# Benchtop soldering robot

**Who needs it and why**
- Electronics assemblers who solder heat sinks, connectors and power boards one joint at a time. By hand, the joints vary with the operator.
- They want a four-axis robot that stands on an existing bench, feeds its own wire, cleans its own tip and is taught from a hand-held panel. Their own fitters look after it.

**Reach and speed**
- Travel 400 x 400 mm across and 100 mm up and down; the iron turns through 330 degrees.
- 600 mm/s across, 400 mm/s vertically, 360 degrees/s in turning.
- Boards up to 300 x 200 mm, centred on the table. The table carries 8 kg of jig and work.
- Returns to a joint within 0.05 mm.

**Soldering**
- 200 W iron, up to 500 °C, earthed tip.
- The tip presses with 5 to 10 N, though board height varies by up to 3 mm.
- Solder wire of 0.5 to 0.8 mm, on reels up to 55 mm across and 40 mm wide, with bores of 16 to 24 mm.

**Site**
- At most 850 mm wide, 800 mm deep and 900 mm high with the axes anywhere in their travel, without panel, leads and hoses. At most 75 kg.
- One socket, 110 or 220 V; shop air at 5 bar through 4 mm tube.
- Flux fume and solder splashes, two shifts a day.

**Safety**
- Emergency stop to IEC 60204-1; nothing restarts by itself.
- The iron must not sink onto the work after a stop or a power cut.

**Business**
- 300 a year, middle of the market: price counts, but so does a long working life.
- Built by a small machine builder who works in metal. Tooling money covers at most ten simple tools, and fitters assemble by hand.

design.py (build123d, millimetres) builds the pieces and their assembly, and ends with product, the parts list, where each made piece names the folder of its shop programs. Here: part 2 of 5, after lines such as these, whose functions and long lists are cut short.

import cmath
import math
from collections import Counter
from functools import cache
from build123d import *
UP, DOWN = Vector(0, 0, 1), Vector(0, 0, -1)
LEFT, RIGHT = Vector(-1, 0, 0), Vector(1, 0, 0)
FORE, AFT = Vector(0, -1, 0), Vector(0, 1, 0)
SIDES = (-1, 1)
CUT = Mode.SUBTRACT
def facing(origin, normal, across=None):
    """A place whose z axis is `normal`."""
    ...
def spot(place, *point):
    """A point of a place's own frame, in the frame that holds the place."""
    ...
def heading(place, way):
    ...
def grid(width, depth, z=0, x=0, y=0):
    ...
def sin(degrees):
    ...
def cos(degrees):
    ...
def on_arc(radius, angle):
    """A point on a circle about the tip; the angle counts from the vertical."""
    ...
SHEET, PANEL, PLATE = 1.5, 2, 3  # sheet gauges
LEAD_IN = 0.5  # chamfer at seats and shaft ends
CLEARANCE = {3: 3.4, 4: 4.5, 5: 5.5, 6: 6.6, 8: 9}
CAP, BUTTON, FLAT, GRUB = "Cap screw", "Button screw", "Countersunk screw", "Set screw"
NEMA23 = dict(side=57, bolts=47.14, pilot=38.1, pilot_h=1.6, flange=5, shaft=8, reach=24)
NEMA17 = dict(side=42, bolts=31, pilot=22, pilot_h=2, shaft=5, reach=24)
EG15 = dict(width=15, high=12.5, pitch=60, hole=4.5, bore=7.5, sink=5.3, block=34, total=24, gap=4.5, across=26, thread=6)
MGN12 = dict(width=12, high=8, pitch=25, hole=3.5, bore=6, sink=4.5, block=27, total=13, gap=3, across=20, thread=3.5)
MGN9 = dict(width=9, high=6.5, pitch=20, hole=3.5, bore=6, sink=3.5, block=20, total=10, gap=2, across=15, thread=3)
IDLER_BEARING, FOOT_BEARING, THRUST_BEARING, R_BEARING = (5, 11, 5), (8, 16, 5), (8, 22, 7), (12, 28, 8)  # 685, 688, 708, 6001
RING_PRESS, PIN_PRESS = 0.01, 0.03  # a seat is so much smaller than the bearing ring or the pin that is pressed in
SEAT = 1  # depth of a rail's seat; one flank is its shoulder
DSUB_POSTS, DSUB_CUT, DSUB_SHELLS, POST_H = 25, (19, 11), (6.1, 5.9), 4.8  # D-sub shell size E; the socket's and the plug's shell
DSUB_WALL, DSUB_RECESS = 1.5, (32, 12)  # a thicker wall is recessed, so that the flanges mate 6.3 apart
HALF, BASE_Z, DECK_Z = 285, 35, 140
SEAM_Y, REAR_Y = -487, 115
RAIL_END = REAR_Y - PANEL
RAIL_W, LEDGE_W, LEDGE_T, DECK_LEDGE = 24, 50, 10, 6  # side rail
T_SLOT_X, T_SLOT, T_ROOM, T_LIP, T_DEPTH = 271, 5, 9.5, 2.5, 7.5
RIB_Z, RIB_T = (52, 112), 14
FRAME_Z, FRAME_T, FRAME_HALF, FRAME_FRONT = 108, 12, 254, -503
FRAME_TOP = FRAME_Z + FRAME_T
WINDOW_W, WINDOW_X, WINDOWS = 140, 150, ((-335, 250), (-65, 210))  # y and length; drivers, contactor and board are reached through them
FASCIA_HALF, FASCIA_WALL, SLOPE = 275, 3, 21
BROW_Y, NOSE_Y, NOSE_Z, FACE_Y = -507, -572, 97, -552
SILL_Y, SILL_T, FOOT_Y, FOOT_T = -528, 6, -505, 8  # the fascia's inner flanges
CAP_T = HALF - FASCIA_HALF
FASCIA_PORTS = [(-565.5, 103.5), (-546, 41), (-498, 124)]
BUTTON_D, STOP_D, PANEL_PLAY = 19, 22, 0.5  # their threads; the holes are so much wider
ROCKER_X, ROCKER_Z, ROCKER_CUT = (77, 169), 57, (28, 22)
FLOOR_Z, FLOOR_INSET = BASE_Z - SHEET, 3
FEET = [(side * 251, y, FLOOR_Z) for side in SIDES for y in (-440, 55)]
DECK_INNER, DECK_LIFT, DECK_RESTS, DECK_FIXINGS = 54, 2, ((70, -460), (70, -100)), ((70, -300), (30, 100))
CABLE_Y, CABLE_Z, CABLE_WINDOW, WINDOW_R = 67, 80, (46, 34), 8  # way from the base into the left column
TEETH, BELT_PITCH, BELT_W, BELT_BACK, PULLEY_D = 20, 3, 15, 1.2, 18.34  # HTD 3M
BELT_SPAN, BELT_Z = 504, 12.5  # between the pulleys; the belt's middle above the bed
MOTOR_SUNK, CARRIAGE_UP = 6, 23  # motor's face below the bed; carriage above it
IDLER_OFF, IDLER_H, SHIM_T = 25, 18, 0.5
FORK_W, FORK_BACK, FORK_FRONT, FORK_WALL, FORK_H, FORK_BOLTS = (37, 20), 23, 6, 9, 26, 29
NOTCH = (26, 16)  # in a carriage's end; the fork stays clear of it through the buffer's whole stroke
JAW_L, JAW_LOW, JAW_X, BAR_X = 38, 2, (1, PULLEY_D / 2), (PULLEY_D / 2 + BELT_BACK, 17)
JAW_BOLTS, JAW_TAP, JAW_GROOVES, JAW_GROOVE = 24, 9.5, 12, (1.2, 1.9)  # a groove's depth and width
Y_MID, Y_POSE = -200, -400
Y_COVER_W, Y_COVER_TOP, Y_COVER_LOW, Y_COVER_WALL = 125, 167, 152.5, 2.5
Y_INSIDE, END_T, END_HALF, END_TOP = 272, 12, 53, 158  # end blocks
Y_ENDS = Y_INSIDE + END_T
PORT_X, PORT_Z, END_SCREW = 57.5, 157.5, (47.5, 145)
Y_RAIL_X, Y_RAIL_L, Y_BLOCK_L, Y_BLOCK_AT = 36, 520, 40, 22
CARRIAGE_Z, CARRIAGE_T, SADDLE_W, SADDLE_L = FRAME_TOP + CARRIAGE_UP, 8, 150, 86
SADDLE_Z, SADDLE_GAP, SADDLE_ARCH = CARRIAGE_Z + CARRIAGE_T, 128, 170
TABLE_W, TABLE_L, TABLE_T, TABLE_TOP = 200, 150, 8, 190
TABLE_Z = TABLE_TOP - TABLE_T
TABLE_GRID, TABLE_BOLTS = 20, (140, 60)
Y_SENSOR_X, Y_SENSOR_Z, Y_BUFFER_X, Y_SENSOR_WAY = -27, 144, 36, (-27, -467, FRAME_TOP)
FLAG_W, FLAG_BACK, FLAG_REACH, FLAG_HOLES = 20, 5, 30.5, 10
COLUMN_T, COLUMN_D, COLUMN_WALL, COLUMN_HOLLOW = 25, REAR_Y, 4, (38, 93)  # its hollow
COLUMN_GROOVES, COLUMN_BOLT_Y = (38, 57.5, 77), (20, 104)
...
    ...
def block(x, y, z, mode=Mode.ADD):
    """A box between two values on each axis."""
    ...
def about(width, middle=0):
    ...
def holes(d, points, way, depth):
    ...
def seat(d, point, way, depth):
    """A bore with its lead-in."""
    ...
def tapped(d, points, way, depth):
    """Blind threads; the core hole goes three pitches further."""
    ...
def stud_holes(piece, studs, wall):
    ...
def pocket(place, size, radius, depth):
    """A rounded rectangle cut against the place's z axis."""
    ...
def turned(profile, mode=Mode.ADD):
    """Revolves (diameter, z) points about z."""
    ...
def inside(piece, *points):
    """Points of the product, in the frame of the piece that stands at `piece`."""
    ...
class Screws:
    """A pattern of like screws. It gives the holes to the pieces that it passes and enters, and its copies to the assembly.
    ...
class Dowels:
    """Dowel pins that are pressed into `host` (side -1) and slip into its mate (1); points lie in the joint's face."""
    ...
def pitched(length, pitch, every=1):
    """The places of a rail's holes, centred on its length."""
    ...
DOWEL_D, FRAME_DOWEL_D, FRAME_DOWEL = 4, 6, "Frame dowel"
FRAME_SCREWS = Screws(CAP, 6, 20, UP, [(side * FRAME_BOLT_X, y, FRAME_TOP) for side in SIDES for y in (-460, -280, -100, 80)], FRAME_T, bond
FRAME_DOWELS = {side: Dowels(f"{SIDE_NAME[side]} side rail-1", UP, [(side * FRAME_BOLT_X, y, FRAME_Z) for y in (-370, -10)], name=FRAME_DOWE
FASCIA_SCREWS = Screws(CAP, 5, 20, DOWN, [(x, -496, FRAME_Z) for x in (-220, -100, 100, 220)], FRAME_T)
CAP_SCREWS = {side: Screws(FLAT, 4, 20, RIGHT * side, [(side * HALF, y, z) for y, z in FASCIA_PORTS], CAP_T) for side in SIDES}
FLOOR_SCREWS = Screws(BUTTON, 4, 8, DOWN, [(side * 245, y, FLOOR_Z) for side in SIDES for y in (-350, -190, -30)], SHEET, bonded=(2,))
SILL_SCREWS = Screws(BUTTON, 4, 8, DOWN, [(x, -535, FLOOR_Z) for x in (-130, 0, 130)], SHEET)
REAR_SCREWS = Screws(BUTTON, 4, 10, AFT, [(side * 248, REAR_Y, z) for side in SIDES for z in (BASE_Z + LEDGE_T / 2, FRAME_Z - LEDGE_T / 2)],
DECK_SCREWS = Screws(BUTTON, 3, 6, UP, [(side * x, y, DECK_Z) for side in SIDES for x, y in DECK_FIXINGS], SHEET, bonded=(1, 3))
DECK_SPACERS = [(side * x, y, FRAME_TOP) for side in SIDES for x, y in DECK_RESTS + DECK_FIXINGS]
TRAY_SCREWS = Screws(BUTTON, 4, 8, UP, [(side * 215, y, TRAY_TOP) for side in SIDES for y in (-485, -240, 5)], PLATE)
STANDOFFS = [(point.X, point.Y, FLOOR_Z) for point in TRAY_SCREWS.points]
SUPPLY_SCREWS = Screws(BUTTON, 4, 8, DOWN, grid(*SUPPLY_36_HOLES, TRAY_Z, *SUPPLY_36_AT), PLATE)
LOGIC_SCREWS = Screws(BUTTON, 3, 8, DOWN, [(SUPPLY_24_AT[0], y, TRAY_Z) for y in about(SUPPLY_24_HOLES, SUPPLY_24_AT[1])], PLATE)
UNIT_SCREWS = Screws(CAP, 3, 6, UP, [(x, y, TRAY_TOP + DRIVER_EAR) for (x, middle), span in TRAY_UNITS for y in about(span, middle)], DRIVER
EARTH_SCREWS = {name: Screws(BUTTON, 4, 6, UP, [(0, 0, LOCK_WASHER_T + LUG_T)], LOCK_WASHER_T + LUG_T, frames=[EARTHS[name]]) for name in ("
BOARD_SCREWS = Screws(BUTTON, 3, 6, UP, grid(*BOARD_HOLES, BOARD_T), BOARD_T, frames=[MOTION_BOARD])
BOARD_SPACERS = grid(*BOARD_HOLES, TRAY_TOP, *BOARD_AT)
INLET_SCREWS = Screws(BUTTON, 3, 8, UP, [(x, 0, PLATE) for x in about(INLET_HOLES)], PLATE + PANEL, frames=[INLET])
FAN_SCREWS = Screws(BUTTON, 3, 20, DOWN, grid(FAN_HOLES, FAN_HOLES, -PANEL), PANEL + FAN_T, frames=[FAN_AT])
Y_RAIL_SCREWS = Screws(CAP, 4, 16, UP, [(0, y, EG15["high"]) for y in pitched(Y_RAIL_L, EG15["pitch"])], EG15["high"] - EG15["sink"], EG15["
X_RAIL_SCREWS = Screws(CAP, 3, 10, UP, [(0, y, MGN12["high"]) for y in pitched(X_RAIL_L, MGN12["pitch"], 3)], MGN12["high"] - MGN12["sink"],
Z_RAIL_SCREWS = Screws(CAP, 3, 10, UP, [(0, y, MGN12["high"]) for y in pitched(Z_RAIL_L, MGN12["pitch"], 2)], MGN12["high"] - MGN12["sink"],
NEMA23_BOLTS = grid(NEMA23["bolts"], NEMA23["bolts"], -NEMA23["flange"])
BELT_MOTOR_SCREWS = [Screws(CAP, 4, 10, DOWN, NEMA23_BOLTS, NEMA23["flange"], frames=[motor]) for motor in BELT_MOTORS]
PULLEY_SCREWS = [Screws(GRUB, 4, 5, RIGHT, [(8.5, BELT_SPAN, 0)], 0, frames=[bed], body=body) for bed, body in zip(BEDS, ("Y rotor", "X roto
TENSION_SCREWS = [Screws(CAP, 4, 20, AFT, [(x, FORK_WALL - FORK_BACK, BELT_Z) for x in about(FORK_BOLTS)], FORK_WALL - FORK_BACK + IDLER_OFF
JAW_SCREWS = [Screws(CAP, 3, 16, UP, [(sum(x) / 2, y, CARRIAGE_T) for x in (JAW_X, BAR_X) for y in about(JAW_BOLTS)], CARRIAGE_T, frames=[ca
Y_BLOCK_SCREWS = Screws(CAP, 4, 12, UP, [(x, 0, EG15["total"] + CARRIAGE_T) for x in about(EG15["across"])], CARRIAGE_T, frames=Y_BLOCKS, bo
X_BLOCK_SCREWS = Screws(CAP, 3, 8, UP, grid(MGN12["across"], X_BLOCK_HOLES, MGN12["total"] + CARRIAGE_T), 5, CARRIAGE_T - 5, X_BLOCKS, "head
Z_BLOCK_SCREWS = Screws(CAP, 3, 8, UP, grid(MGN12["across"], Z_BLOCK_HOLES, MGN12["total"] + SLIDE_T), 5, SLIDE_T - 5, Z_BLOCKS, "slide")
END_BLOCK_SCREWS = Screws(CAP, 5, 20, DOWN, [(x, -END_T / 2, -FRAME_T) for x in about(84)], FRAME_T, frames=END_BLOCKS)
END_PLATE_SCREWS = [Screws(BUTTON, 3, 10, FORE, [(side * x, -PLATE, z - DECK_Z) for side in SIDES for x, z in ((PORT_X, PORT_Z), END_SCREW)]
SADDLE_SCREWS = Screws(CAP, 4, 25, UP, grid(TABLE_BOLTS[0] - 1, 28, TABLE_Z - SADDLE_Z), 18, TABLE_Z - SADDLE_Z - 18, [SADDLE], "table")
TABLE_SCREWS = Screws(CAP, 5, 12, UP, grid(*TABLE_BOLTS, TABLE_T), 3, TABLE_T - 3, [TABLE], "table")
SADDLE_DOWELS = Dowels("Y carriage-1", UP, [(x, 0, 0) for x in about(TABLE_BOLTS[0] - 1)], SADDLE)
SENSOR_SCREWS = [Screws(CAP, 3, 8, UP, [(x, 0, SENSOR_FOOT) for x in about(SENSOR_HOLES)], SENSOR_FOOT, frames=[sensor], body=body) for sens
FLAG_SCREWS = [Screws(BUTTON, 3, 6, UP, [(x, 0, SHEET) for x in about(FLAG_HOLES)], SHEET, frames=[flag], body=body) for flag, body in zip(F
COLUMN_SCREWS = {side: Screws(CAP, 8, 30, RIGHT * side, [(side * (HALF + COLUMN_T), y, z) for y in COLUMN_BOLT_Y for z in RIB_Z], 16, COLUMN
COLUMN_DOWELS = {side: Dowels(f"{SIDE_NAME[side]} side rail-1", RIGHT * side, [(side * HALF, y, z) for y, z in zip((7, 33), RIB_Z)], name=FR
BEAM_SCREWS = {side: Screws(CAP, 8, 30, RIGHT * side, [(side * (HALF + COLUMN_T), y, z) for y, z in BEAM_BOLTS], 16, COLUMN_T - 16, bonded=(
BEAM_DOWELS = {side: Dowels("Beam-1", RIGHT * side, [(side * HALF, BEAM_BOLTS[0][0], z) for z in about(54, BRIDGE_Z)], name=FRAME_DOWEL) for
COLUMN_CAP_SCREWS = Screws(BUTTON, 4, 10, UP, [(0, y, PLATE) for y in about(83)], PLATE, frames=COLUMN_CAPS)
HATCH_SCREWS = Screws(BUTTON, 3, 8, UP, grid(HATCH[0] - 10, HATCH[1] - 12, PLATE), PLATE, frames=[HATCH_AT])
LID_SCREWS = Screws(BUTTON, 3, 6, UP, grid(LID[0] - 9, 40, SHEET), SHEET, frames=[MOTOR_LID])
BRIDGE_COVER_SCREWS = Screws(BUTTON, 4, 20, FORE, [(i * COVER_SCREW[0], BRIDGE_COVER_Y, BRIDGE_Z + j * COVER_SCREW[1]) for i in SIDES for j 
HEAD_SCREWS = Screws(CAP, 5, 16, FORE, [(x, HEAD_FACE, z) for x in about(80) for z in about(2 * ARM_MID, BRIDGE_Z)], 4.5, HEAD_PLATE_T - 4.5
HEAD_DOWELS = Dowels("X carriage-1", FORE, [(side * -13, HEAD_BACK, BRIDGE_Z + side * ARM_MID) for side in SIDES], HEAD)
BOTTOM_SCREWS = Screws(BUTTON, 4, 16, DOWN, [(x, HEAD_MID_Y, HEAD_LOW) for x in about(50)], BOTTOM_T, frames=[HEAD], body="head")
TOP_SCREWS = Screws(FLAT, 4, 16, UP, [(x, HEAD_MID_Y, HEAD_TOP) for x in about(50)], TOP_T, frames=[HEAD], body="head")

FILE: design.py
HEAD_COVER_SCREWS = {side: Screws(BUTTON, 3, 6, RIGHT * side, [(side * HEAD_W / 2, HEAD_MID_Y, z) for z in (505, 565, 780)], HEAD_SHEET, frames=[HEAD], body="head") for side in SIDES}
HOOD_SCREWS = Screws(BUTTON, 3, 6, AFT, [(x, HOOD_Y, HEAD_TOP - TOP_T / 2) for x in about(80)], HEAD_SHEET, frames=[HEAD], body="head")
THRUST_SCREWS = Screws(CAP, 5, 16, AFT, [(x, HEAD_BACK, THRUST_Z + THRUST_H / 2) for x in about(36)], 4.5, HEAD_PLATE_T - 4.5, [HEAD], "head")
MOTOR_PLATE_SCREWS = Screws(CAP, 5, 16, AFT, [(x, HEAD_BACK, Z_MOTOR_Z - MOTOR_PLATE_T / 2) for x in about(30)], 4.5, HEAD_PLATE_T - 4.5, [HEAD], "head")
THRUST_DOWELS, MOTOR_PLATE_DOWELS = [Dowels("Head plate-1", FORE, [(x, HEAD_FACE, screws.points[0].Z) for x in about(span)], HEAD) for screws, span in ((THRUST_SCREWS, 16), (MOTOR_PLATE_SCREWS, 50))]
BRAKE_SCREWS = Screws(CAP, 3, 20, UP, [(BRAKE_BOLTS / 2 * cos(a), BRAKE_BOLTS / 2 * sin(a), BRAKE_H) for a in range(90, 360, 120)], BRAKE_H - 5, 5, [BRAKE], "head")
THRUST_CAP_SCREWS = Screws(FLAT, 3, 10, UP, grid(THRUST_BOLTS, THRUST_BOLTS, PLATE), PLATE + THRUST_PROUD, frames=[THRUST_CAP], body="head")
Z_MOTOR_SCREWS = Screws(CAP, 4, 12, DOWN, NEMA23_BOLTS, NEMA23["flange"], frames=[Z_MOTOR], body="head")
COUPLING_SCREWS = Screws(GRUB, 4, 6, FORE, [(0, -r - 6, COUPLING_Z + z) for r, z in ((2.5, 5), (3.5, COUPLING_L - 5))], 0, frames=[Z_AXIS], body="Z screw")
NUT_HOLES = [(NUT_BOLTS / 2 * cos(a), NUT_BOLTS / 2 * sin(a), NUT_FLANGE_T) for a in (30, 150, 210, 330)]
NUT_SCREWS = Screws(CAP, 4, 20, UP, NUT_HOLES, NUT_FLANGE_T, frames=[ARM * Pos(0, 0, ARM_T)], body="slide")
ARM_SCREWS = Screws(CAP, 5, 20, AFT, [(x, SLIDE_BACK, ARM_Z + ARM_T / 2) for x in (-30, 22)], SLIDE_T - GROOVE, frames=[HEAD], body="slide")
HOUSING_SCREWS = Screws(CAP, 4, 12, UP, [(HOUSING_BOLTS / 2 * cos(a), HOUSING_BOLTS / 2 * sin(a), ARM_TOP) for a in range(45, 360, 90)], ARM_T - SPIGOT - 4.5, 4.5, [R_AXIS], "slide")
R_MOTOR_SCREWS = Screws(CAP, 3, 10, UP, grid(NEMA17["bolts"], NEMA17["bolts"], MOTOR_SUNK), MOTOR_SUNK, frames=[R_MOTOR], body="slide")
R_PULLEY_SCREWS = [Screws(GRUB, 3, 5, RIGHT, [(7, 0, R_BELT_Z - R_GRUB_Z)], 0, frames=[R_AXIS * Pos(R_SPAN, 0, 0)], body="R rotor"), Screws(GRUB, 4, 6, FORE, [(0, -SHAFT_FLAT - 6, R_BELT_Z + R_GRUB_Z)], 0, frames=[R_AXIS], body="shaft")]
Z_FLAG_SCREWS = Screws(BUTTON, 3, 6, RIGHT, [(SHEET, SLIDE_T / 2, z) for z in about(9)], SHEET, frames=[Z_FLAG], body="slide")
SHELF_SCREWS = Screws(BUTTON, 4, 10, AFT, [(x, HEAD_BACK + PANEL, SHELF_LOW + 10) for x in (SHELF_X[0] + 16, SHELF_X[1] - 6)], PANEL, frames=[HEAD], body="head")
CHAIN_FOOT = -CHAIN_LIFT - LINK_H / 2
CHAIN_HOLES = [(7 - CHAIN_END_L, y, CHAIN_FOOT + PANEL) for y in about(16)]
CHAIN_SCREWS = [Screws(BUTTON, 3, 6, UP, CHAIN_HOLES, PANEL, frames=[end], body=body) for end, body in zip(CHAIN_ENDS, ("frame", "head"))]
JUNCTION_SCREWS = Screws(CAP, 3, 8, UP, [(x, 0, PLATE) for x in about(62)], PLATE, frames=[JUNCTION], body="head")
CLAMP_SCREW = Screws(CAP, 5, 25, FORE, [(15, CLAMP_Y[0], CLAMP_H / 2)], SLIT / 2 - CLAMP_Y[0], frames=[SHAFT_CLAMP], body="shaft")
CLAMP_SET_SCREW = Screws(GRUB, 4, 6, FORE, [(0, -SHAFT_FLAT - 6, CLAMP_H / 2)], 0, frames=[SHAFT_CLAMP], body="shaft")
CUSHION_RAIL_SCREWS = Screws(CAP, 3, 8, UP, [(0, y, MGN9["high"]) for y in pitched(CUSHION_RAIL_L, MGN9["pitch"])], MGN9["high"] - MGN9["sink"], MGN9["sink"], [CUSHION_RAIL], "shaft")
ARC_SCREWS = Screws(CAP, 3, 6, UP, grid(MGN9["across"], CUSHION_BLOCK_HOLES, MGN9["total"] + ARC_T - GROOVE), ARC_T - GROOVE, frames=[CUSHION_BLOCK], body="arc")
ARC_SLIDE_SCREWS = Screws(CAP, 5, 12, AFT, [(ARC_R * sin(a), ARC_T + ARC_WASHER_T, ARC_R * cos(a)) for a in ARC_BOLT_ANGLES], ARC_T + ARC_WASHER_T - TONGUE_H, frames=[ARC], body="arc slide")
HOLDER_SCREWS = Screws(CAP, 4, 16, RIGHT, [(FIN_X[1], *on_arc(LEAN_BOLT_R, a)) for a in LEAN_ANGLES], FIN_X[1] - FIN_X[0], frames=[IRON], body="iron")
HOLDER_DOWELS = Dowels("Iron holder-1", RIGHT, [(FIN_X[0], *on_arc(LEAN_PIN_R, a)) for a in LEAN_ANGLES], IRON)
PINCH_SCREW = Screws(CAP, 4, 25, LEFT, [(-FIN_X[0], -15, HOLDER_H / 2)], FIN_X[0] + SLIT / 2, frames=[HOLDER], body="iron")
FEEDER_BRACKET_SCREWS = Screws(CAP, 5, 16, AFT, [(44, HEAD_BACK + FEEDER_PLATE_T, z) for z in (622, 696)], FEEDER_PLATE_T, frames=[HEAD], body="head")
FEEDER_PLATE_SCREWS = Screws(CAP, 4, 12, FORE, [(-56, 0, z) for z in (-84, 53)], FEEDER_PLATE_T, frames=[FEEDER_PLATE], body="head")
BODY_SCREWS = Screws(FLAT, 4, 16, AFT, [(-30, FEEDER_PLATE_T, z) for z in (-33, 33)], FEEDER_PLATE_T, frames=[FEEDER_PLATE], body="head")
FRONT_SCREWS = Screws(BUTTON, 3, 6, FORE, [(x, -SHEET, z) for x, z in ((-56, 27), (-4, 27), (-12, -15), (-12, -31))], SHEET, frames=[FEEDER_FRONT], body="head")
PLUG_SCREW = Screws(BUTTON, 3, 6, FORE, [(PLUG_X, PLUG_DEEP - SHEET, -50)], SHEET, frames=[FEEDER_FRONT], body="head")
FEED_MOTOR_SCREWS = Screws(FLAT, 3, 8, UP, grid(NEMA17["bolts"], NEMA17["bolts"]), MOTOR_WALL, frames=[DRIVE_AXIS], body="head")
ROLLER_SCREW = Screws(GRUB, 3, 4, RIGHT, [(6, 0, LEVER_T / 2 + 0.5)], 0, frames=[DRIVE_AXIS], body="feed rotor")
GUIDE_SCREWS = {side: Screws(CAP, 3, 20, RIGHT, [(GUIDE_X, y, side * z) for y, z in GUIDE_BOLTS], GUIDE_X - 7.5, 7.5, [FEEDER], "head") for side in SIDES}
WIRE_SENSOR_SCREWS = {side: Screws(CAP, 3, 8, UP * side, [(-3.5, 15, side * PLATE)], PLATE, frames=[WIRE_SENSORS[side]], body="head") for side in SIDES}
SPOOL_ARM_SCREWS = Screws(BUTTON, 4, 8, AFT, [(x, HEAD_BACK + PLATE, SPOOL_ARM_LOW + 8) for x in about(16, SPOOL_AT[0])], PLATE, body="head")
BOX_SCREWS = Screws(BUTTON, 5, 12, LEFT, [(-HALF - COLUMN_T - SHEET, TOROID_AT[0], z) for z in (268, 470)], SHEET)
TOROID_SCREW = Screws(CAP, 6, 50, UP, [(0, 0, TOROID_H)], TOROID_H - 8 + SHEET, 8, [TOROID])
CASE_SCREWS = Screws(BUTTON, 3, 5, LEFT, [(-BOX_W, y, z) for y in (BOX_Y[0] + 20, BOX_Y[1] - 20) for z in (9, BOX_Z[1] - BOX_Z[0] - 9)], SHEET, frames=[BOX])
CLEANER_SCREWS = Screws(FLAT, 4, 12, UP, [(-T_SLOT_X, y, TRAP_Z) for y in (-135, -33)], CLEANER_T + 0.5)
TRAP_SCREWS = Screws(FLAT, 3, 6, UP, [(TRAP_X[1] - 20, y, TRAP_Z + PANEL) for y in (TRAP_Y[0] + 30, TRAP_Y[1] - 30)], PANEL)
KNOB_SCREW = Screws(BUTTON, 3, 6, RIGHT, [(DRAWER_SHEET, (TRAP_Y[1] - TRAP_Y[0]) / 2, DRAWER_KNOB_Z)], DRAWER_SHEET, frames=[DRAWER])
NOZZLE_SCREWS = Screws(CAP, 3, 10, FORE, [(x, -NOZZLE[1], NOZZLE[2] / 2) for x in about(34)], NOZZLE[1] - 3.5, 3.5, [NOZZLE_AT])


# ================================================================ base
def side_rail(side):
    """An extruded side of the base, with a T-slot in its top and ledges for deck, frame plate and floor."""
    at, high, slot = SIDE_RAIL[side], DECK_Z - BASE_Z, HALF - T_SLOT_X
    ledge, deck, wall = FRAME_Z - BASE_Z, high - SHEET, 5
    ribs = [z - BASE_Z for z in RIB_Z]
    section = [(0, 0, 1), (LEDGE_W, 0), (LEDGE_W, LEDGE_T), (RAIL_W, LEDGE_T, 2), (RAIL_W, ledge - LEDGE_T, 0.8), (LEDGE_W, ledge - LEDGE_T), (LEDGE_W, ledge), (RAIL_W, ledge),
               (RAIL_W, deck - 4), (RAIL_W + DECK_LEDGE, deck - 4), (RAIL_W + DECK_LEDGE, deck), (RAIL_W, deck), (RAIL_W, high), (0, high, 2)]
    with BuildPart() as rail:
        with BuildSketch(Plane.XZ):
            outline([(-side * x, *rest) for x, *rest in section])
            for low, top in ((ribs[0] + RIB_T / 2, ribs[1] - RIB_T / 2), (ribs[1] + RIB_T / 2, high - T_DEPTH - wall)):
                with Locations((-side * RAIL_W / 2, (low + top) / 2)):
                    RectangleRounded(RAIL_W - 2 * wall, top - low, 2, mode=CUT)
            with Locations((-side * slot, high)):
                Rectangle(T_SLOT, 2 * T_DEPTH, mode=CUT)
            with Locations((-side * slot, high - (T_LIP + T_DEPTH) / 2)):
                Rectangle(T_ROOM, T_DEPTH - T_LIP, mode=CUT)
        extrude(amount=RAIL_END - SEAM_Y, dir=AFT)
        FRAME_SCREWS.tap(at, through=LEDGE_T)
        FLOOR_SCREWS.tap(at, through=LEDGE_T)
        REAR_SCREWS.tap(at)
        COLUMN_SCREWS[side].tap(at, depth=16)
        FRAME_DOWELS[side].ream(at, -1, LEDGE_T)
        COLUMN_DOWELS[side].ream(at, -1)
        holes(8, inside(at, *FEET), UP, LEDGE_T + SHEET)
        if side < 0:
            pocket(at.inverse() * facing((-HALF, CABLE_Y, CABLE_Z), LEFT, AFT), CABLE_WINDOW, WINDOW_R, RAIL_W)
    return rail.part


def make_left_side_rail():
    return side_rail(-1)


def make_right_side_rail():
    return side_rail(1)


def frame_plate_blank():
    with BuildPart() as plate:
        with BuildSketch():
            with Locations((0, (FRAME_FRONT + RAIL_END) / 2 - Y_MID)):
                RectangleRounded(2 * FRAME_HALF, RAIL_END - FRAME_FRONT, 4)
            for y, length in WINDOWS:
                with Locations(*[(side * WINDOW_X, y - Y_MID) for side in SIDES]):
                    RectangleRounded(WINDOW_W, length, 20, mode=CUT)
        extrude(amount=FRAME_T)
    return plate.part


def make_frame_plate():
    """The plate that ties the sides together and carries the Y rails and motor"""
    seat_w, motor = EG15["width"] + 3, FRAME.inverse() * BELT_MOTORS[0]
    with BuildPart() as plate:
        add(frame_plate_blank())
        with BuildSketch(Plane.XY.offset(FRAME_T)):
            with Locations(*[(side * (Y_RAIL_X + (EG15["width"] - seat_w) / 2), 0) for side in SIDES]):
                SlotCenterToCenter(Y_RAIL_L + 2, seat_w, rotation=90)
        extrude(amount=-SEAT, mode=CUT)
        pocket(facing((0, motor.position.Y, 0), DOWN, RIGHT), (NEMA23["side"] + 2,) * 2, 5.5, FRAME_T - MOTOR_SUNK)
        seat(NEMA23["pilot"], motor.position, UP, MOTOR_SUNK)
        holes(6, inside(FRAME, Y_SENSOR_WAY), DOWN, FRAME_T)
        holes(3, inside(FRAME, *DECK_SPACERS), DOWN, FRAME_T)
        for screws in (FRAME_SCREWS, FASCIA_SCREWS, END_BLOCK_SCREWS):
            screws.clear(FRAME)
        for pins in FRAME_DOWELS.values():
            pins.ream(FRAME, 1, FRAME_T)
        EARTH_SCREWS["frame plate"].tap(FRAME, through=FRAME_T)
        Y_RAIL_SCREWS.tap(FRAME, through=FRAME_T - SEAT)
        BELT_MOTOR_SCREWS[0].tap(FRAME, through=MOTOR_SUNK)
    return plate.part


def fascia_skin(inset=0):
    """The fascia's front, from the brow down, in y and z from the seam and the base's underside."""
    brow = BROW_Y + inset * sin(SLOPE / 2) / cos(SLOPE / 2)
    chin = DECK_Z - inset - (brow - NOSE_Y - inset) * sin(SLOPE) / cos(SLOPE)
    points = [(brow, DECK_Z - inset, 12 - inset), (NOSE_Y + inset, chin, 9 - inset), (NOSE_Y + inset, NOSE_Z + inset, 2), (FACE_Y + inset, NOSE_Z + inset, 3.5)]
    return [(y - SEAM_Y, z - BASE_Z, r) for y, z, r in points]


def make_fascia():
    """The extruded front, with the buttons on its slope and the rockers and pendant socket under its nose."""
    high, face, sill, foot, wall = DECK_Z - BASE_Z, FACE_Y - SEAM_Y, SILL_Y - SEAM_Y, FOOT_Y - SEAM_Y, FASCIA_WALL
    ledge = FRAME_TOP - BASE_Z
    with BuildPart() as fascia:
        with BuildSketch(Plane.YZ):
            outline([(0, high), *fascia_skin(), (face, 0), (sill, 0), (sill, SILL_T), (face + wall, SILL_T), *reversed(fascia_skin(wall)),
                     (-4, high - wall, 1), (-4, ledge + FOOT_T, 1), (foot, ledge + FOOT_T), (foot, ledge), (0, ledge)])
            with Locations(*[(y - SEAM_Y, z - BASE_Z) for y, z in FASCIA_PORTS[:2]]):
                RectangleRounded(9, 9, 2)
        extrude(amount=FASCIA_HALF, both=True)
        normal = heading(SLOPE_FACE, DOWN)
        holes(BUTTON_D + PANEL_PLAY, inside(FASCIA, *[button.position for button in BUTTONS]), normal, wall)
        holes(STOP_D + PANEL_PLAY, inside(FASCIA, STOP.position), normal, wall)
        for rocker in ROCKERS:
            pocket(FASCIA.inverse() * rocker, ROCKER_CUT, 2.2, wall)
        socket_holes(FASCIA.inverse() * SOCKETS[0], DSUB_WALL, wall - DSUB_WALL)
        FASCIA_SCREWS.tap(FASCIA, through=FOOT_T)
        for screws in (SILL_SCREWS, EARTH_SCREWS["fascia"]):
            screws.tap(FASCIA, through=SILL_T)
        for screws in CAP_SCREWS.values():
            screws.tap(FASCIA)
    return fascia.part


def socket_holes(place, wall, recess=0):
    """Panel cut-out of a D-sub, shell size E."""
    if recess:
        pocket(place * Pos(0, 0, recess), DSUB_RECESS, 2.2, recess)
    pocket(place, DSUB_CUT, 2.2, wall)
    holes(3.2, [spot(place, x, 0, 0) for x in about(DSUB_POSTS)], heading(place, DOWN), wall)


def fascia_cap(side):
    with BuildPart() as cap:
        with BuildSketch(Plane.YZ):
            outline([(0, DECK_Z - BASE_Z), *fascia_skin(), (FACE_Y - SEAM_Y, 0, 2), (0, 0)])
        extrude(amount=CAP_T, dir=RIGHT * side)
        chamfer(cap.faces().sort_by(Axis.X)[-1 if side > 0 else 0].edges(), 1)
        CAP_SCREWS[side].clear(FASCIA_CAP[side])
    return cap.part


def make_left_fascia_cap():
    return fascia_cap(-1)


def make_right_fascia_cap():
    return fascia_cap(1)


def make_deck():
    """Half of the deck; turned over, it is the other half. It is the service lid: with two screws out it lifts over the rear panel and slides out backward."""
    outer, front, rear, tab = HALF - RAIL_W - 0.3, SEAM_Y - Y_MID, RAIL_END - Y_MID, Y_ENDS + PLATE + 0.3
    with BuildPart() as deck:
        with BuildSketch():
            outline([(DECK_INNER, front), (outer, front), (outer, rear), (0.2, rear), (0.2, tab), (DECK_INNER, tab)])
        extrude(amount=SHEET / 2, both=True)
        DECK_SCREWS.clear(DECK)
    return deck.part

def make_floor():
    """The base's underside, with the cooling air's inlet at the front"""
    front = FACE_Y + FLOOR_INSET
    with BuildPart() as floor:
        with BuildSketch():
            with Locations((0, (front + RAIL_END) / 2 - Y_MID)):
                RectangleRounded(2 * (HALF - FLOOR_INSET), RAIL_END - front, 3)
            with Locations((0, -510 - Y_MID)):
                with GridLocations(12, 0, 30, 1):
                    SlotOverall(24, 4, rotation=90, mode=CUT)
        extrude(amount=SHEET)
        FLOOR_SCREWS.clear(FLOOR)
        SILL_SCREWS.clear(FLOOR)
        holes(CLEARANCE[8], inside(FLOOR, *FEET), UP, SHEET)
        holes(STANDOFF_D, inside(FLOOR, *STANDOFFS), UP, SHEET)
    return floor.part


def make_tray():
    """Carries supplies, drivers, contactor, valve, earth bar and motion board"""
    with BuildPart() as tray:
        with BuildSketch():
            with Locations((0, sum(TRAY_Y) / 2 - Y_MID)):
                RectangleRounded(2 * TRAY_HALF, TRAY_Y[1] - TRAY_Y[0], 5)
        extrude(amount=PLATE)
        for screws in (TRAY_SCREWS, SUPPLY_SCREWS, LOGIC_SCREWS):
            screws.clear(TRAY)
        UNIT_SCREWS.tap(TRAY, through=PLATE)
        holes(3, inside(TRAY, *BOARD_SPACERS), DOWN, PLATE)
        stud_holes(TRAY, [EARTH_STUDS["tray"]], PLATE)
    return tray.part


def make_rear_panel():
    """With mains inlet, fan grille, signal socket and air fittings"""
    own = REAR_PANEL.inverse()
    with BuildPart() as panel:
        with BuildSketch(Plane.XZ):
            with Locations((0, (DECK_Z - BASE_Z) / 2)):
                RectangleRounded(2 * HALF, DECK_Z - BASE_Z, 2)
            for k in range(-3, 4):
                with Locations((FAN_X, REAR_Z - BASE_Z + 7 * k)):
                    SlotOverall(round(2 * math.sqrt(28 ** 2 - (7 * k) ** 2)), 4, mode=CUT)
        extrude(amount=PANEL, dir=AFT)
        pocket(own * INLET, INLET_CUT, 2, PANEL)
        socket_holes(own * SOCKETS[2], PANEL)
        holes(BULKHEAD_HOLE, inside(REAR_PANEL, *[place.position for place in BULKHEADS[2:]]), FORE, PANEL)
        holes(18.5, inside(REAR_PANEL, REGULATOR.position), FORE, PANEL)
        for screws in (REAR_SCREWS, INLET_SCREWS, FAN_SCREWS):
            screws.clear(REAR_PANEL)
        stud_holes(REAR_PANEL, [EARTH_STUDS["rear panel"]], PANEL)
    return panel.part


# ================================================================ Y axis and table
def make_end_block():
    """Ends the Y bed: it carries buffer, home sensor, the idler's screws and the end plate"""
    at, top, step = END_BLOCKS[0], END_TOP - FRAME_TOP, Y_SENSOR_Z - FRAME_TOP
    left, right = about(32, Y_SENSOR_X)
    with BuildPart() as end:
        with BuildSketch(Plane.XZ):
            outline([(-END_HALF, 0), (END_HALF, 0), (END_HALF, top, 2), (right, top), (right, step, 2.5), (left, step, 2.5), (left, top), (-END_HALF, top, 2)])
        extrude(amount=END_T, dir=FORE)
        TENSION_SCREWS[0].tap(at, through=END_T)
        END_BLOCK_SCREWS.tap(at)
        SENSOR_SCREWS[0].tap(at)
        holes(3, [(side * END_SCREW[0], 0, END_SCREW[1] - FRAME_TOP) for side in SIDES], FORE, END_T)
        holes(4, inside(at, BUFFERS[0].position), FORE, END_T)
    return end.part


def make_end_plate():
    """Its corners stand clear of the decks, which slide out under them."""
    with BuildPart() as plate:
        with BuildSketch(Plane.XZ):
            outline(mirrored([(DECK_INNER - 0.3, 0), (DECK_INNER - 0.3, DECK_LIFT), (Y_COVER_W / 2, DECK_LIFT), (Y_COVER_W / 2, Y_COVER_TOP - DECK_Z, 2)]))
        extrude(amount=PLATE, dir=FORE)
        END_PLATE_SCREWS[0].clear(END_PLATES[0])
    return plate.part


def make_y_cover():
    """An extruded channel over the Y drive; the carriage's wings pass under its edges."""
    half, low, wall = Y_COVER_W / 2, Y_COVER_LOW - Y_COVER_TOP, Y_COVER_WALL
    boss = PORT_X - 3.5
    with BuildPart() as cover:
        with BuildSketch(Plane.XZ):
            outline(mirrored([(half, 0, 2), (half, low), (boss, low, 1), (boss, low + 8, 1), (half - wall - 1, low + 8, 1), (half - wall - 1, -wall, 1)]))
        extrude(amount=Y_ENDS, both=True)
        for screws in END_PLATE_SCREWS:
            screws.tap(Y_COVER)
    return cover.part


def notched(width, length):
    """A carriage's outline, notched at both ends for the idler's fork."""
    half = [(NOTCH[0] / 2, NOTCH[1] - length / 2, 3.5), (NOTCH[0] / 2, -length / 2), (width / 2, -length / 2), (width / 2, length / 2), (NOTCH[0] / 2, length / 2), (NOTCH[0] / 2, length / 2 - NOTCH[1], 3.5)]
    outline(mirrored(half))


def make_y_carriage():
    with BuildPart() as carriage:
        with BuildSketch():
            notched(SADDLE_W, SADDLE_L)
        extrude(amount=CARRIAGE_T)
        Y_BLOCK_SCREWS.clear(Y_CARRIAGE)
        JAW_SCREWS[0].clear(Y_CARRIAGE)
        SADDLE_SCREWS.tap(Y_CARRIAGE, through=CARRIAGE_T)
        FLAG_SCREWS[0].tap(Y_CARRIAGE, through=CARRIAGE_T)
        SADDLE_DOWELS.ream(Y_CARRIAGE, -1, CARRIAGE_T)
    return carriage.part


def make_saddle():
    """Bridges the Y cover and carries the table."""
    with BuildPart() as saddle:
        with BuildSketch(Plane.XZ):
            outline(mirrored([(SADDLE_GAP / 2, SADDLE_ARCH - SADDLE_Z), (SADDLE_GAP / 2, 0), (SADDLE_W / 2, 0), (SADDLE_W / 2, TABLE_Z - SADDLE_Z)]))
        extrude(amount=SADDLE_L / 2, both=True)
        SADDLE_SCREWS.clear(SADDLE)
        TABLE_SCREWS.tap(SADDLE)
        SADDLE_DOWELS.ream(SADDLE, 1, TABLE_Z - SADDLE_Z)
    return saddle.part


def make_table():
    """The jig plate, with a grid of M4 holes."""
    columns, rows = TABLE_W // TABLE_GRID, TABLE_L // TABLE_GRID + 1
    places = [((i - (columns - 1) / 2) * TABLE_GRID, (j - (rows - 1) / 2) * TABLE_GRID, 0) for i in range(columns) for j in range(rows)]
    with BuildPart() as table:
        with BuildSketch():
            RectangleRounded(TABLE_W, TABLE_L, 2)
        extrude(amount=TABLE_T)
        holes(4, [place for place in places if place not in grid(*TABLE_BOLTS)], UP, TABLE_T)
        TABLE_SCREWS.clear(TABLE)
    return table.part


def make_idler_fork():
    """Two screws beside the belt draw it toward the end of the bed, and tension each strand to 50 N; starting the loaded carriage takes 45 N of the 100 that this carries"""
    (back, arms), wall = FORK_W, FORK_WALL - FORK_BACK
    with BuildPart() as fork:
        with BuildSketch():
            outline(mirrored([(back / 2, -FORK_BACK), (back / 2, wall), (arms / 2, wall), (arms / 2, FORK_FRONT, 4)]))
        extrude(amount=FORK_H)
        block(about(back), (wall, FORK_FRONT), about(IDLER_H + 2 * SHIM_T + 0.2, BELT_Z), CUT)
        holes(IDLER_BEARING[0] - PIN_PRESS, [(0, 0, 0)], UP, FORK_H)
        holes(IDLER_BEARING[0], [(0, 0, BELT_Z)], UP, FORK_H - BELT_Z)
        TENSION_SCREWS[0].clear(Y_BED)
    return fork.part


def make_belt_jaw():
    """Its grooves take six teeth of each end of the belt"""
    low = JAW_LOW - CARRIAGE_UP
    with BuildPart() as jaw:
        block(JAW_X, about(JAW_L), (low, 0))
        with Locations((JAW_X[1], 0, low / 2)):
            with GridLocations(0, BELT_PITCH, 1, JAW_GROOVES):
                Box(2 * JAW_GROOVE[0], JAW_GROOVE[1], -low, mode=CUT)
        JAW_SCREWS[0].tap(Y_CARRIAGE, depth=JAW_TAP)
    return jaw.part


def make_belt_bar():
    """Backs the belt and keeps its teeth in the jaw"""
    with BuildPart() as bar:
        block(BAR_X, about(JAW_L), (JAW_LOW - CARRIAGE_UP, 0))
        JAW_SCREWS[0].tap(Y_CARRIAGE, depth=JAW_TAP)
    return bar.part


def make_home_flag():
    """On X it passes sideways through the sensor, and keeps it covered when the head lies on its buffer"""
    with BuildPart() as flag:
        with BuildSketch():
            outline(mirrored([(FLAG_W / 2, -FLAG_BACK, 2), (FLAG_W / 2, FLAG_REACH, 1)]))
        extrude(amount=SHEET)
        FLAG_SCREWS[0].clear(FLAGS[0])
    return flag.part


# ================================================================ columns and bridge
def column(side):
    """An extruded column, dowelled and bolted outside the base; the left one carries the cables and the controller."""
    at, middle = COLUMN[side], side * COLUMN_T / 2
    with BuildPart() as post:
        with BuildSketch():
            with Locations((middle, COLUMN_D / 2)):
                RectangleRounded(COLUMN_T, COLUMN_D, 1)
            with Locations((middle, sum(COLUMN_HOLLOW) / 2)):
                RectangleRounded(COLUMN_T - 2 * COLUMN_WALL, COLUMN_HOLLOW[1] - COLUMN_HOLLOW[0], 3, mode=CUT)
            with Locations(*[(x, y) for x in (0, 2 * middle) for y in COLUMN_GROOVES]):
                Rectangle(2, 3, mode=CUT)
        extrude(amount=BRIDGE_TOP - BASE_Z)
        COLUMN_SCREWS[side].clear(at)
        BEAM_SCREWS[side].clear(at)
        COLUMN_DOWELS[side].ream(at, 1)
        BEAM_DOWELS[side].ream(at, 1)
        COLUMN_CAP_SCREWS.tap(at)
        BRIDGE_COVER_SCREWS.tap(at)
        tapped(4, inside(at, (side * HALF, *X_BUFFER)), RIGHT * side, 10)
        if side < 0:
            for z in (CABLE_Z, HATCH_Z, BRIDGE_Z):
                pocket(at.inverse() * facing((-HALF, CABLE_Y, z), RIGHT, AFT), CABLE_WINDOW, WINDOW_R, COLUMN_WALL)
            holes(BOX_HOLE + 6, inside(at, BOX_GROMMET.position), RIGHT, COLUMN_WALL)
            TENSION_SCREWS[1].tap(at, depth=13)
            for screws in (HATCH_SCREWS, BOX_SCREWS, TOROID_SCREW):
                screws.tap(at)
    return post.part


def make_left_column():
    return column(-1)


def make_right_column():
    return column(1)


def make_column_cap():
    with BuildPart() as cap:
        with BuildSketch():
            RectangleRounded(COLUMN_T, COLUMN_D, 1.5)
        extrude(amount=PLATE)
        COLUMN_CAP_SCREWS.clear(COLUMN_CAPS[0])
    return cap.part


def make_hatch():
    """Closes the opening through which the cables are drawn up the left column."""
    with BuildPart() as hatch:
        with BuildSketch():
            RectangleRounded(*HATCH, 3)
        extrude(amount=PLATE)
        HATCH_SCREWS.clear(HATCH_AT)
    return hatch.part


def beam_profile():
    """The beam as extruded: a box behind a web, whose channel takes the belt"""
    top, under, face, back = BRIDGE_H / 2, BRIDGE_H / 2 - BEAM_WALL, X_SEAT_Y - SEAT, REAR_Y - 4
    outer = [(CHANNEL_W / 2, X_BED_Y, 1), (CHANNEL_W / 2, face), (under, face), (under, LIP_Y), (top, LIP_Y, 1), (top, REAR_Y, 2)]
    hollow = [(under, WEB_Y, 2), (under, REAR_Y - BOSS, 2), (top - BOSS, REAR_Y - BOSS, 2), (top - BOSS, back, 1)]
    with BuildPart() as profile:
        with BuildSketch(Plane.YZ):
            outline([(y, z, *r) for z, y, *r in mirrored(outer)])
            outline([(y, z, *r) for z, y, *r in mirrored(hollow)], CUT)
        extrude(amount=HALF, both=True)
    return profile.part


def make_beam():
    own = BEAM.inverse()
    with BuildPart() as beam:
        add(beam_profile())
        for side in SIDES:
            shoulder = X_RAIL_Z + MGN12["width"] / 2
            block(about(2 * HALF), (X_SEAT_Y - SEAT, X_SEAT_Y), (side * CHANNEL_W / 2, side * shoulder), CUT)
            BEAM_SCREWS[side].tap(BEAM, depth=16)
            BEAM_DOWELS[side].ream(BEAM, -1)
        holes(NEMA23["pilot"], inside(BEAM, BELT_MOTORS[1].position), FORE, MOTOR_SUNK)
        pocket(own * MOTOR_LID, MOTOR_WINDOW, 5.5, 4)
        pocket(Pos(CHAIN_HOLE_X, CHAIN_Y, BRIDGE_H / 2), CHAIN_HOLE, 6, BEAM_WALL)
        X_RAIL_SCREWS.tap(BEAM)
        SENSOR_SCREWS[1].tap(BEAM)
        BELT_MOTOR_SCREWS[1].tap(BEAM, through=WEB_Y - X_SEAT_Y)
        LID_SCREWS.tap(BEAM, through=4)
        CHAIN_SCREWS[0].tap(BEAM, through=BEAM_WALL)
    return beam.part


def make_motor_lid():
    with BuildPart() as lid:
        with BuildSketch():
            RectangleRounded(*LID, 3)
            with GridLocations(0, 8, 1, 5):
                SlotOverall(40, 3, mode=CUT)
        extrude(amount=SHEET)
        LID_SCREWS.clear(MOTOR_LID)
    return lid.part


def make_bridge_cover():
    """Covers the X drive; the carriage reaches round its upper and lower edge."""
    edge, crease = (BRIDGE_COVER_Y + BRIDGE_RETURN - 1, BRIDGE_COVER_H / 2), (BRIDGE_COVER_Y, BRIDGE_CREASE)
    with BuildPart() as cover:
        with BuildSketch(Plane.YZ):
            strip([edge, crease, (crease[0], -crease[1]), (edge[0], -edge[1])], SHEET, SHEET)
        extrude(amount=HALF + COLUMN_T, both=True)
        BRIDGE_COVER_SCREWS.clear(BEAM)
    return cover.part


def make_cover_block():
    """Fills the end of the bridge cover, in front of the column."""
    front, top = BRIDGE_COVER_Y + SHEET, BRIDGE_COVER_H / 2 - 1
    with BuildPart() as filler:
        with BuildSketch(Plane.YZ):
            outline([(y, z) for z, y in mirrored([(BRIDGE_CREASE - 1.5, front), (top, BRIDGE_COVER_Y + BRIDGE_RETURN + 1), (top, 0)])])
        extrude(amount=COLUMN_T)
        BRIDGE_COVER_SCREWS.clear(COVER_BLOCKS[0])
    return filler.part


def make_x_carriage():
    """Its two arms pass above and below the bridge cover to the head"""
    reach = X_CARRIAGE_Y - HEAD_BACK
    with BuildPart() as carriage:
        with BuildSketch():
            notched(X_CARRIAGE_H, X_CARRIAGE_L)
        extrude(amount=reach)
        block(about(X_CARRIAGE_H - 2 * X_ARM_T), about(X_CARRIAGE_L), (CARRIAGE_T, reach), CUT)
        X_BLOCK_SCREWS.clear(X_CARRIAGE)
        JAW_SCREWS[1].clear(X_CARRIAGE)
        HEAD_SCREWS.tap(X_CARRIAGE)
        FLAG_SCREWS[1].tap(X_CARRIAGE)
        HEAD_DOWELS.ream(X_CARRIAGE, -1, reach)
    return carriage.part


# ================================================================ head
def make_head_plate():
    """The back of the head, with the Z rail's seat"""
    at, low = HEAD_PLATE, HEAD_LOW + BOTTOM_T
    left, seat_top = -MGN12["width"] / 2, Z_RAIL_Z + Z_RAIL_L / 2 + 5 - low
    with BuildPart() as plate:
        block(about(2 * HEAD_IN), (-HEAD_PLATE_T, 0), (0, HEAD_TOP - TOP_T - low))
        with BuildSketch(Plane.XZ.offset(HEAD_PLATE_T)):
            outline([(left, 0), (left + 15, 0), (left + 15, seat_top, 4), (left, seat_top, 4)])
        extrude(amount=SEAT, dir=AFT, mode=CUT)
        pocket(facing((HEAD_WINDOW[0], 0, HEAD_WINDOW[1] - low), AFT, RIGHT), HEAD_WINDOW[2:], 5, HEAD_PLATE_T)
        for screws in (HEAD_SCREWS, THRUST_SCREWS, MOTOR_PLATE_SCREWS):
            screws.clear(at)
        for screws in (SENSOR_SCREWS[2], SHELF_SCREWS, FEEDER_BRACKET_SCREWS, JUNCTION_SCREWS):
            screws.tap(at, through=HEAD_PLATE_T)
        Z_RAIL_SCREWS.tap(at, through=HEAD_PLATE_T - SEAT)
        for screws in (BOTTOM_SCREWS, TOP_SCREWS, *HEAD_COVER_SCREWS.values()):
            screws.tap(at)
        HEAD_DOWELS.ream(at, 1, HEAD_PLATE_T)
        for pins in (THRUST_DOWELS, MOTOR_PLATE_DOWELS):
            pins.ream(at, -1, HEAD_PLATE_T)
    return plate.part


def head_plan(rear):
    """What the head cover encloses, with a little play."""
    half, front = HEAD_IN - 0.2, HEAD_FRONT + HEAD_SHEET + 0.2 - HEAD_BACK
    outline(mirrored([(half, rear), (half, front, HEAD_BEND)]))


def make_head_bottom():
    """Its screws are tightened with the slide down, which centres the ball screw's foot bearing."""
    with BuildPart() as bottom:
        with BuildSketch():
            head_plan(0)
        extrude(amount=BOTTOM_T)
        screw = (0, SCREW_Y - HEAD_BACK, BOTTOM_T)
        seat(FOOT_BEARING[1] - RING_PRESS, screw, DOWN, FOOT_BEARING[2])  # bearing 688
        holes(FOOT_RELIEF, [screw], DOWN, FOOT_BEARING[2] + FLOAT)  # blind, so that no grease drops on the work
        holes(SHAFT_D + 2, [(R_X, R_Y - HEAD_BACK, 0)], UP, BOTTOM_T)
        BOTTOM_SCREWS.clear(HEAD_BOTTOM)
        BRAKE_SCREWS.tap(HEAD_BOTTOM, through=BOTTOM_T)
    return bottom.part


def make_head_top():
    with BuildPart() as top:
        with BuildSketch():
            head_plan(HOOD_Y - HEAD_SHEET - HEAD_BACK)
        extrude(amount=TOP_T)
        TOP_SCREWS.clear(HEAD_LID)
        HOOD_SCREWS.tap(HEAD_LID)
    return top.part


def make_head_cover():
    """One sheet round three sides; at the top its sides reach back over the bridge. It pulls off forward, and leaves the iron's lead and its grommet behind."""
    half, front, rear = HEAD_W / 2, HEAD_FRONT - HEAD_BACK, HOOD_Y - HEAD_BACK
    with BuildPart() as cover:
        with BuildSketch():
            strip([(-half, rear), (-half, front), (half, front), (half, rear)], HEAD_SHEET, HEAD_BEND)
        extrude(amount=HEAD_TOP - HEAD_LOW)
        block(about(HEAD_W), (0, rear), (0, HOOD_Z - HEAD_LOW), CUT)
        holes(GROMMET_HOLE, inside(HEAD_BOTTOM, GROMMET.position), RIGHT, HEAD_SHEET)
        block((-half, HEAD_SHEET - half), (LEAD_HOLE[0] - HEAD_BACK, 0), about(LEAD_SLOT, LEAD_HOLE[1] - HEAD_LOW), CUT)
        for screws in HEAD_COVER_SCREWS.values():
            screws.clear(HEAD_BOTTOM)
    return cover.part


def make_hood():
    """Closes the head's overhang behind the terminal strip"""
    with BuildPart() as hood:
        block(about(2 * HEAD_IN - 0.4), (-HEAD_SHEET, 0), (0, HEAD_TOP - HOOD_Z))
        HOOD_SCREWS.clear(HOOD)
    return hood.part


def make_z_slide():
    """Rides on the two Z blocks; the arm lies in its groove"""
    low = SLIDE_Z[0]
    with BuildPart() as slide:
        block(SLIDE_X, (-SLIDE_T, 0), (0, SLIDE_Z[1] - low))
        block(SLIDE_X, (-SLIDE_T, GROOVE - SLIDE_T), (ARM_Z - low, ARM_TOP + 0.1 - low), CUT)
        Z_BLOCK_SCREWS.clear(SLIDE)
        ARM_SCREWS.clear(SLIDE)
        Z_FLAG_SCREWS.tap(SLIDE)
    return slide.part


def make_z_arm():
    """Carries the ball nut, the R bearing housing and the R motor, whose slots set the belt's tension"""
    rear, front, axis = SLIDE_FACE + GROOVE - SCREW_Y, ARM_FRONT - SCREW_Y, (R_X, R_Y - SCREW_Y, 0)
    motor = (R_X + R_SPAN, axis[1], 0)
    with BuildPart() as arm:
        with BuildSketch():
            outline([(SLIDE_X[0], rear), (SLIDE_X[1] - 1, rear), (SLIDE_X[1] - 1, -10, 8), (ARM_HALF, -33, 4), (ARM_HALF, front, 4), (-ARM_HALF, front, 10), (-ARM_HALF, 0, 8)])
        extrude(amount=ARM_T)
        seat(NUT_D + 0.5, (0, 0, ARM_T), DOWN, ARM_T)  # the nut finds its place on the screw before it is tightened
        seat(HOUSING_D, axis, UP, SPIGOT)
        holes(R_BEARING[1] - 4, [axis], UP, ARM_T)
        pocket(facing(motor, DOWN, RIGHT), (NEMA17["side"] + 2 + R_TAKE_UP, NEMA17["side"] + 2), 5.5, ARM_T - MOTOR_SUNK)
        with BuildSketch():
            with Locations(motor):
                SlotCenterToCenter(R_TAKE_UP, NEMA17["pilot"] + 0.2)
                with GridLocations(NEMA17["bolts"], NEMA17["bolts"], 2, 2):
                    SlotCenterToCenter(R_TAKE_UP, CLEARANCE[3])
        extrude(amount=ARM_T, mode=CUT)
        holes(DOWEL_D - PIN_PRESS, [(R_X - R_STOP_R, axis[1], 0)], UP, ARM_T)
        HOUSING_SCREWS.clear(ARM)
        NUT_SCREWS.tap(ARM, through=ARM_T)
        SENSOR_SCREWS[3].tap(ARM, through=ARM_T)
        ARM_SCREWS.tap(ARM)
    return arm.part


def make_thrust_block():
    """Holds the ball screw's pair of angular-contact bearings"""
    with BuildPart() as housing:
        with BuildSketch():
            outline(mirrored([(THRUST_W / 2, HEAD_FACE - SCREW_Y), (THRUST_W / 2, THRUST_FRONT - SCREW_Y, 6)]))
        extrude(amount=THRUST_H - THRUST_PROUD)
        seat(THRUST_BEARING[1], (0, 0, THRUST_H - THRUST_PROUD), DOWN, 2 * THRUST_BEARING[2] - THRUST_PROUD)
        holes(18, [(0, 0, 0)], UP, THRUST_H)
        THRUST_SCREWS.tap(THRUST)
        THRUST_DOWELS.ream(THRUST, 1)
        THRUST_CAP_SCREWS.tap(THRUST)
    return housing.part


def make_thrust_cap():
    """Clamps the outer rings"""
    with BuildPart() as cap:
        with BuildSketch():
            RectangleRounded(THRUST_BOLTS + 12, THRUST_BOLTS + 12, 6)
            Circle(9, mode=CUT)
        extrude(amount=PLATE)
        THRUST_CAP_SCREWS.clear(THRUST_CAP)
    return cap.part


def make_z_motor_plate():
    with BuildPart() as plate:
        with BuildSketch():
            outline(mirrored([(MOTOR_PLATE_W / 2, HEAD_FACE - SCREW_Y), (MOTOR_PLATE_W / 2, -MOTOR_PLATE_W / 2, 5)]))
        extrude(amount=MOTOR_PLATE_T)
        seat(NEMA23["pilot"], (0, 0, MOTOR_PLATE_T), DOWN, MOTOR_PLATE_T)
        Z_MOTOR_SCREWS.tap(MOTOR_PLATE, through=MOTOR_PLATE_T)
        MOTOR_PLATE_SCREWS.tap(MOTOR_PLATE)
        MOTOR_PLATE_DOWELS.ream(MOTOR_PLATE, 1)
    return plate.part


def tube(outer, bore, length):
    with BuildPart() as ring:
        turned([(bore, 0), (outer, 0), (outer, length), (bore, length)])
    return ring.part


def coil(outer, wire, length):
    return tube(outer, outer - 2 * wire, length)

def make_screw_collar():
    """Between the ball screw's locknut and its bearings"""
    return tube(SCREW_D, JOURNAL + 0.1, COLLAR_H)


def make_z_flag():
    blade = Z_FLAG_Y + SHEET / 2 - SLIDE_FACE
    with BuildPart() as flag:
        with BuildSketch():
            strip([(Z_SENSOR[0] - 9 - SLIDE_X[1], blade), (0, blade), (0, 0)], SHEET, SHEET)
        extrude(amount=Z_FLAG_H / 2, both=True)
        Z_FLAG_SCREWS.clear(Z_FLAG)
    return flag.part


def make_r_housing():
    """The lower bearing is pressed in; a wave spring under the upper one, which floats, takes the play out of both"""
    high, (_, bore, width), c = HOUSING_TOP - HOUSING_Z, R_BEARING, LEAD_IN
    outer, tight, ledge = HOUSING_D - 0.04, bore - RING_PRESS, high - FLOAT - width - WAVE_H
    with BuildPart() as housing:
        turned([(tight + 2 * c, 0), (outer - 2 * c, 0), (outer, c), (outer, high - c), (outer - 2 * c, high), (bore + 2 * c, high), (bore, high - c), (bore, ledge),
                (bore - 5, ledge), (bore - 5, width), (tight, width), (tight, c)])
        HOUSING_SCREWS.tap(HOUSING)
    return housing.part


def make_inner_spacer():
    return tube(16, R_JOURNAL + 0.1, R_SPACER_L)


def make_top_spacer():
    return tube(16, R_JOURNAL + 0.1, R_FLAG_Z - HOUSING_TOP + FLOAT)


def make_r_shaft():
    """Two flats in line key the flag and the clamp."""
    shoulder, top, c = HOUSING_Z - SHAFT_LOW, SHAFT_TOP - SHAFT_LOW, LEAD_IN
    with BuildPart() as shaft:
        turned([(0, 0), (R_JOURNAL - 2 * c, 0), (R_JOURNAL, c), (R_JOURNAL, CLAMP_H), (SHAFT_D, CLAMP_H), (SHAFT_D, shoulder), (R_JOURNAL, shoulder), (R_JOURNAL, top - 2 * c), (R_JOURNAL - 4 * c, top), (0, top)])
        for flat in ((0, CLAMP_H - 3), (R_FLAG_Z - 2 - SHAFT_LOW, top)):
            block(about(R_JOURNAL), (-R_JOURNAL, -SHAFT_FLAT), flat, CUT)
    return shaft.part


def make_r_flag():
    """Keyed on the shaft's flat. Its sector covers the home sensor from 85 degrees to the end of the travel, so R knows which way home lies; its finger meets the stop pin"""
    with BuildPart() as flag:
        with BuildSketch():
            Circle(13)
            outline([(0, -8), (R_FLAG_R, -2.5, 1), (R_FLAG_R, 2.5, 1), (0, 8)])
            with BuildLine():
                rim = CenterArc((0, 0), R_SECTOR_R, -R_SECTOR, R_SECTOR)
                Polyline(rim @ 1, (0, 0), rim @ 0)
            make_face()
            Circle(R_JOURNAL / 2 + 0.1, mode=CUT)
            with Locations((0, -SHAFT_FLAT - 0.1)):
                Rectangle(8, 2, align=(Align.CENTER, Align.MAX))
        extrude(amount=PLATE)
    return flag.part


def make_chain_shelf():
    """Carries the moving end of the drag chain"""
    with BuildPart() as shelf:
        with BuildSketch(Plane.YZ.offset(SHELF_X[0])):
            strip([(CHAIN_Y + LINK_W / 2 - HEAD_BACK, 0), (0, 0), (0, SHELF_LOW - SHELF_Z)], PANEL, PANEL)
        extrude(amount=SHELF_X[1] - SHELF_X[0])
        SHELF_SCREWS.clear(SHELF)
        CHAIN_SCREWS[1].clinch(SHELF, PANEL)
    return shelf.part


# ================================================================ iron and its mount
def make_shaft_clamp():
    """Stops on the shaft's shoulder, and is clocked by a set screw on its flat; its leg, which carries the cushion's rail"""
    low, left = LEG_LOW - CLAMP_Z, -MGN9["width"] / 2
    with BuildPart() as clamp:
        with BuildSketch(Plane.XY.offset(low)):
            outline([(CLAMP_X[0], CLAMP_Y[0], 4), (CLAMP_X[1], CLAMP_Y[0], 2), (CLAMP_X[1], CLAMP_Y[1]), (CLAMP_X[0], CLAMP_Y[1])])
        extrude(amount=CUSHION_RAIL_L)
        block(CLAMP_X, (CLAMP_Y[0], LEG_Y), (low, 0), CUT)
        block((left, left + 10), (CUSHION_SEAT, CLAMP_Y[1]), (low, CLAMP_H), CUT)
        seat(R_JOURNAL, (0, 0, CLAMP_H), DOWN, CLAMP_H)
        block((0, CLAMP_X[1]), about(SLIT), (0, CLAMP_H), CUT)
        holes(CLAMP_SET_SCREW.d, [(0, 0, CLAMP_H / 2)], FORE, -CLAMP_Y[0])
        holes(4, inside(SHAFT_CLAMP, STOP_POST.position), FORE, CLAMP_Y[1] - LEG_Y)
        CLAMP_SCREW.clear(SHAFT_CLAMP)
        CLAMP_SCREW.tap(SHAFT_CLAMP, through=CLAMP_Y[1] - SLIT / 2)
        CUSHION_RAIL_SCREWS.tap(SHAFT_CLAMP, depth=6)
    return clamp.part


def make_cushion_spring():
    """Draws the iron down on its slide with 1.2 to 2.3 N; with the iron's weight the tip presses 7 to 8 N, wherever in its 4 of travel the board lies"""
    eye, first = (SPRING_D - SPRING_WIRE) / 2, SPRING_D - 2 * SPRING_WIRE
    with BuildPart() as spring:
        add(Pos(0, 0, first) * coil(SPRING_D, SPRING_WIRE, SPRING_L - 2 * first))
        with Locations(*[facing((0, 0, z), AFT) for z in (eye, SPRING_L - eye)]):
            Torus(eye, SPRING_WIRE / 2)
        for z in (first + SPRING_WIRE, SPRING_L - first - SPRING_WIRE):  # where the wire crosses over from coil to hook
            block((0, eye), about(1), about(1, z))
        block(about(2 * SPRING_D), about(2 * SPRING_D), (0, SPRING_L), Mode.INTERSECT)  # its length runs between the hooks' wire centres
    return spring.part


def arc_slot(radius, first, last, width, mode=CUT):
    SlotArc(Edge.make_three_point_arc(*[on_arc(radius, angle) for angle in (first, (first + last) / 2, last)]), width, mode=mode)


def arc_bracket_blank():
    (first, last), inner, outer = ARC_ANGLES, ARC_R - ARC_W / 2, ARC_R + ARC_W / 2
    neck = math.degrees(math.asin(CLAMP_X[1] / outer))
    with BuildPart() as arc:
        with BuildSketch(Plane.XZ) as plan:
            with BuildLine():
                RadiusArc(on_arc(inner, first), on_arc(inner, last), inner)
                Line(on_arc(inner, last), on_arc(outer, last))
                RadiusArc(on_arc(outer, last), on_arc(outer, neck), -outer)
                Polyline(on_arc(outer, neck), (CLAMP_X[1], ARC_TOP), (CLAMP_X[0], ARC_TOP), on_arc(inner, first))
            make_face()
            fillet(plan.vertices().sort_by_distance(on_arc(outer, neck))[0], 4)
        extrude(amount=ARC_T, dir=AFT)
    return arc.part


def make_arc_bracket():
    """The iron leans sideways along its slot, about the tip. The cushion's block lies against the left flank of its groove, and the stop post in its short slot ends the travel both ways."""
    half, low = MGN9["block"] / 2, LEG_LOW - 3.5
    with BuildPart() as arc:
        add(arc_bracket_blank())
        with BuildSketch(Plane.XZ):
            arc_slot(ARC_R, TONGUE_ANGLES[0] + ARC_SWING[0], TONGUE_ANGLES[1] + ARC_SWING[1], ARC_SLOT, Mode.ADD)
            with Locations(*[on_arc(ARC_R - ARC_W / 2 + 6, angle) for angle in ARC_INDEX]):
                Circle(1.6)
            with Locations((POST_X, POST_Z[0] - CUSHION / 2)):
                SlotOverall(POST_D + CUSHION, POST_D + 0.4, rotation=90)
        extrude(amount=ARC_T, dir=AFT, mode=CUT)
        with BuildSketch(Plane.XZ):
            outline([(half + BLOCK_ROOM, low, 3.5), (half + BLOCK_ROOM, ARC_TOP), (-half, ARC_TOP), (-half, low, 3.5)])
        extrude(amount=GROOVE, dir=AFT, mode=CUT)
        holes(4, inside(ARC, SPRING_POST.position), FORE, ARC_T)
        ARC_SCREWS.clear(ARC)
    return arc.part
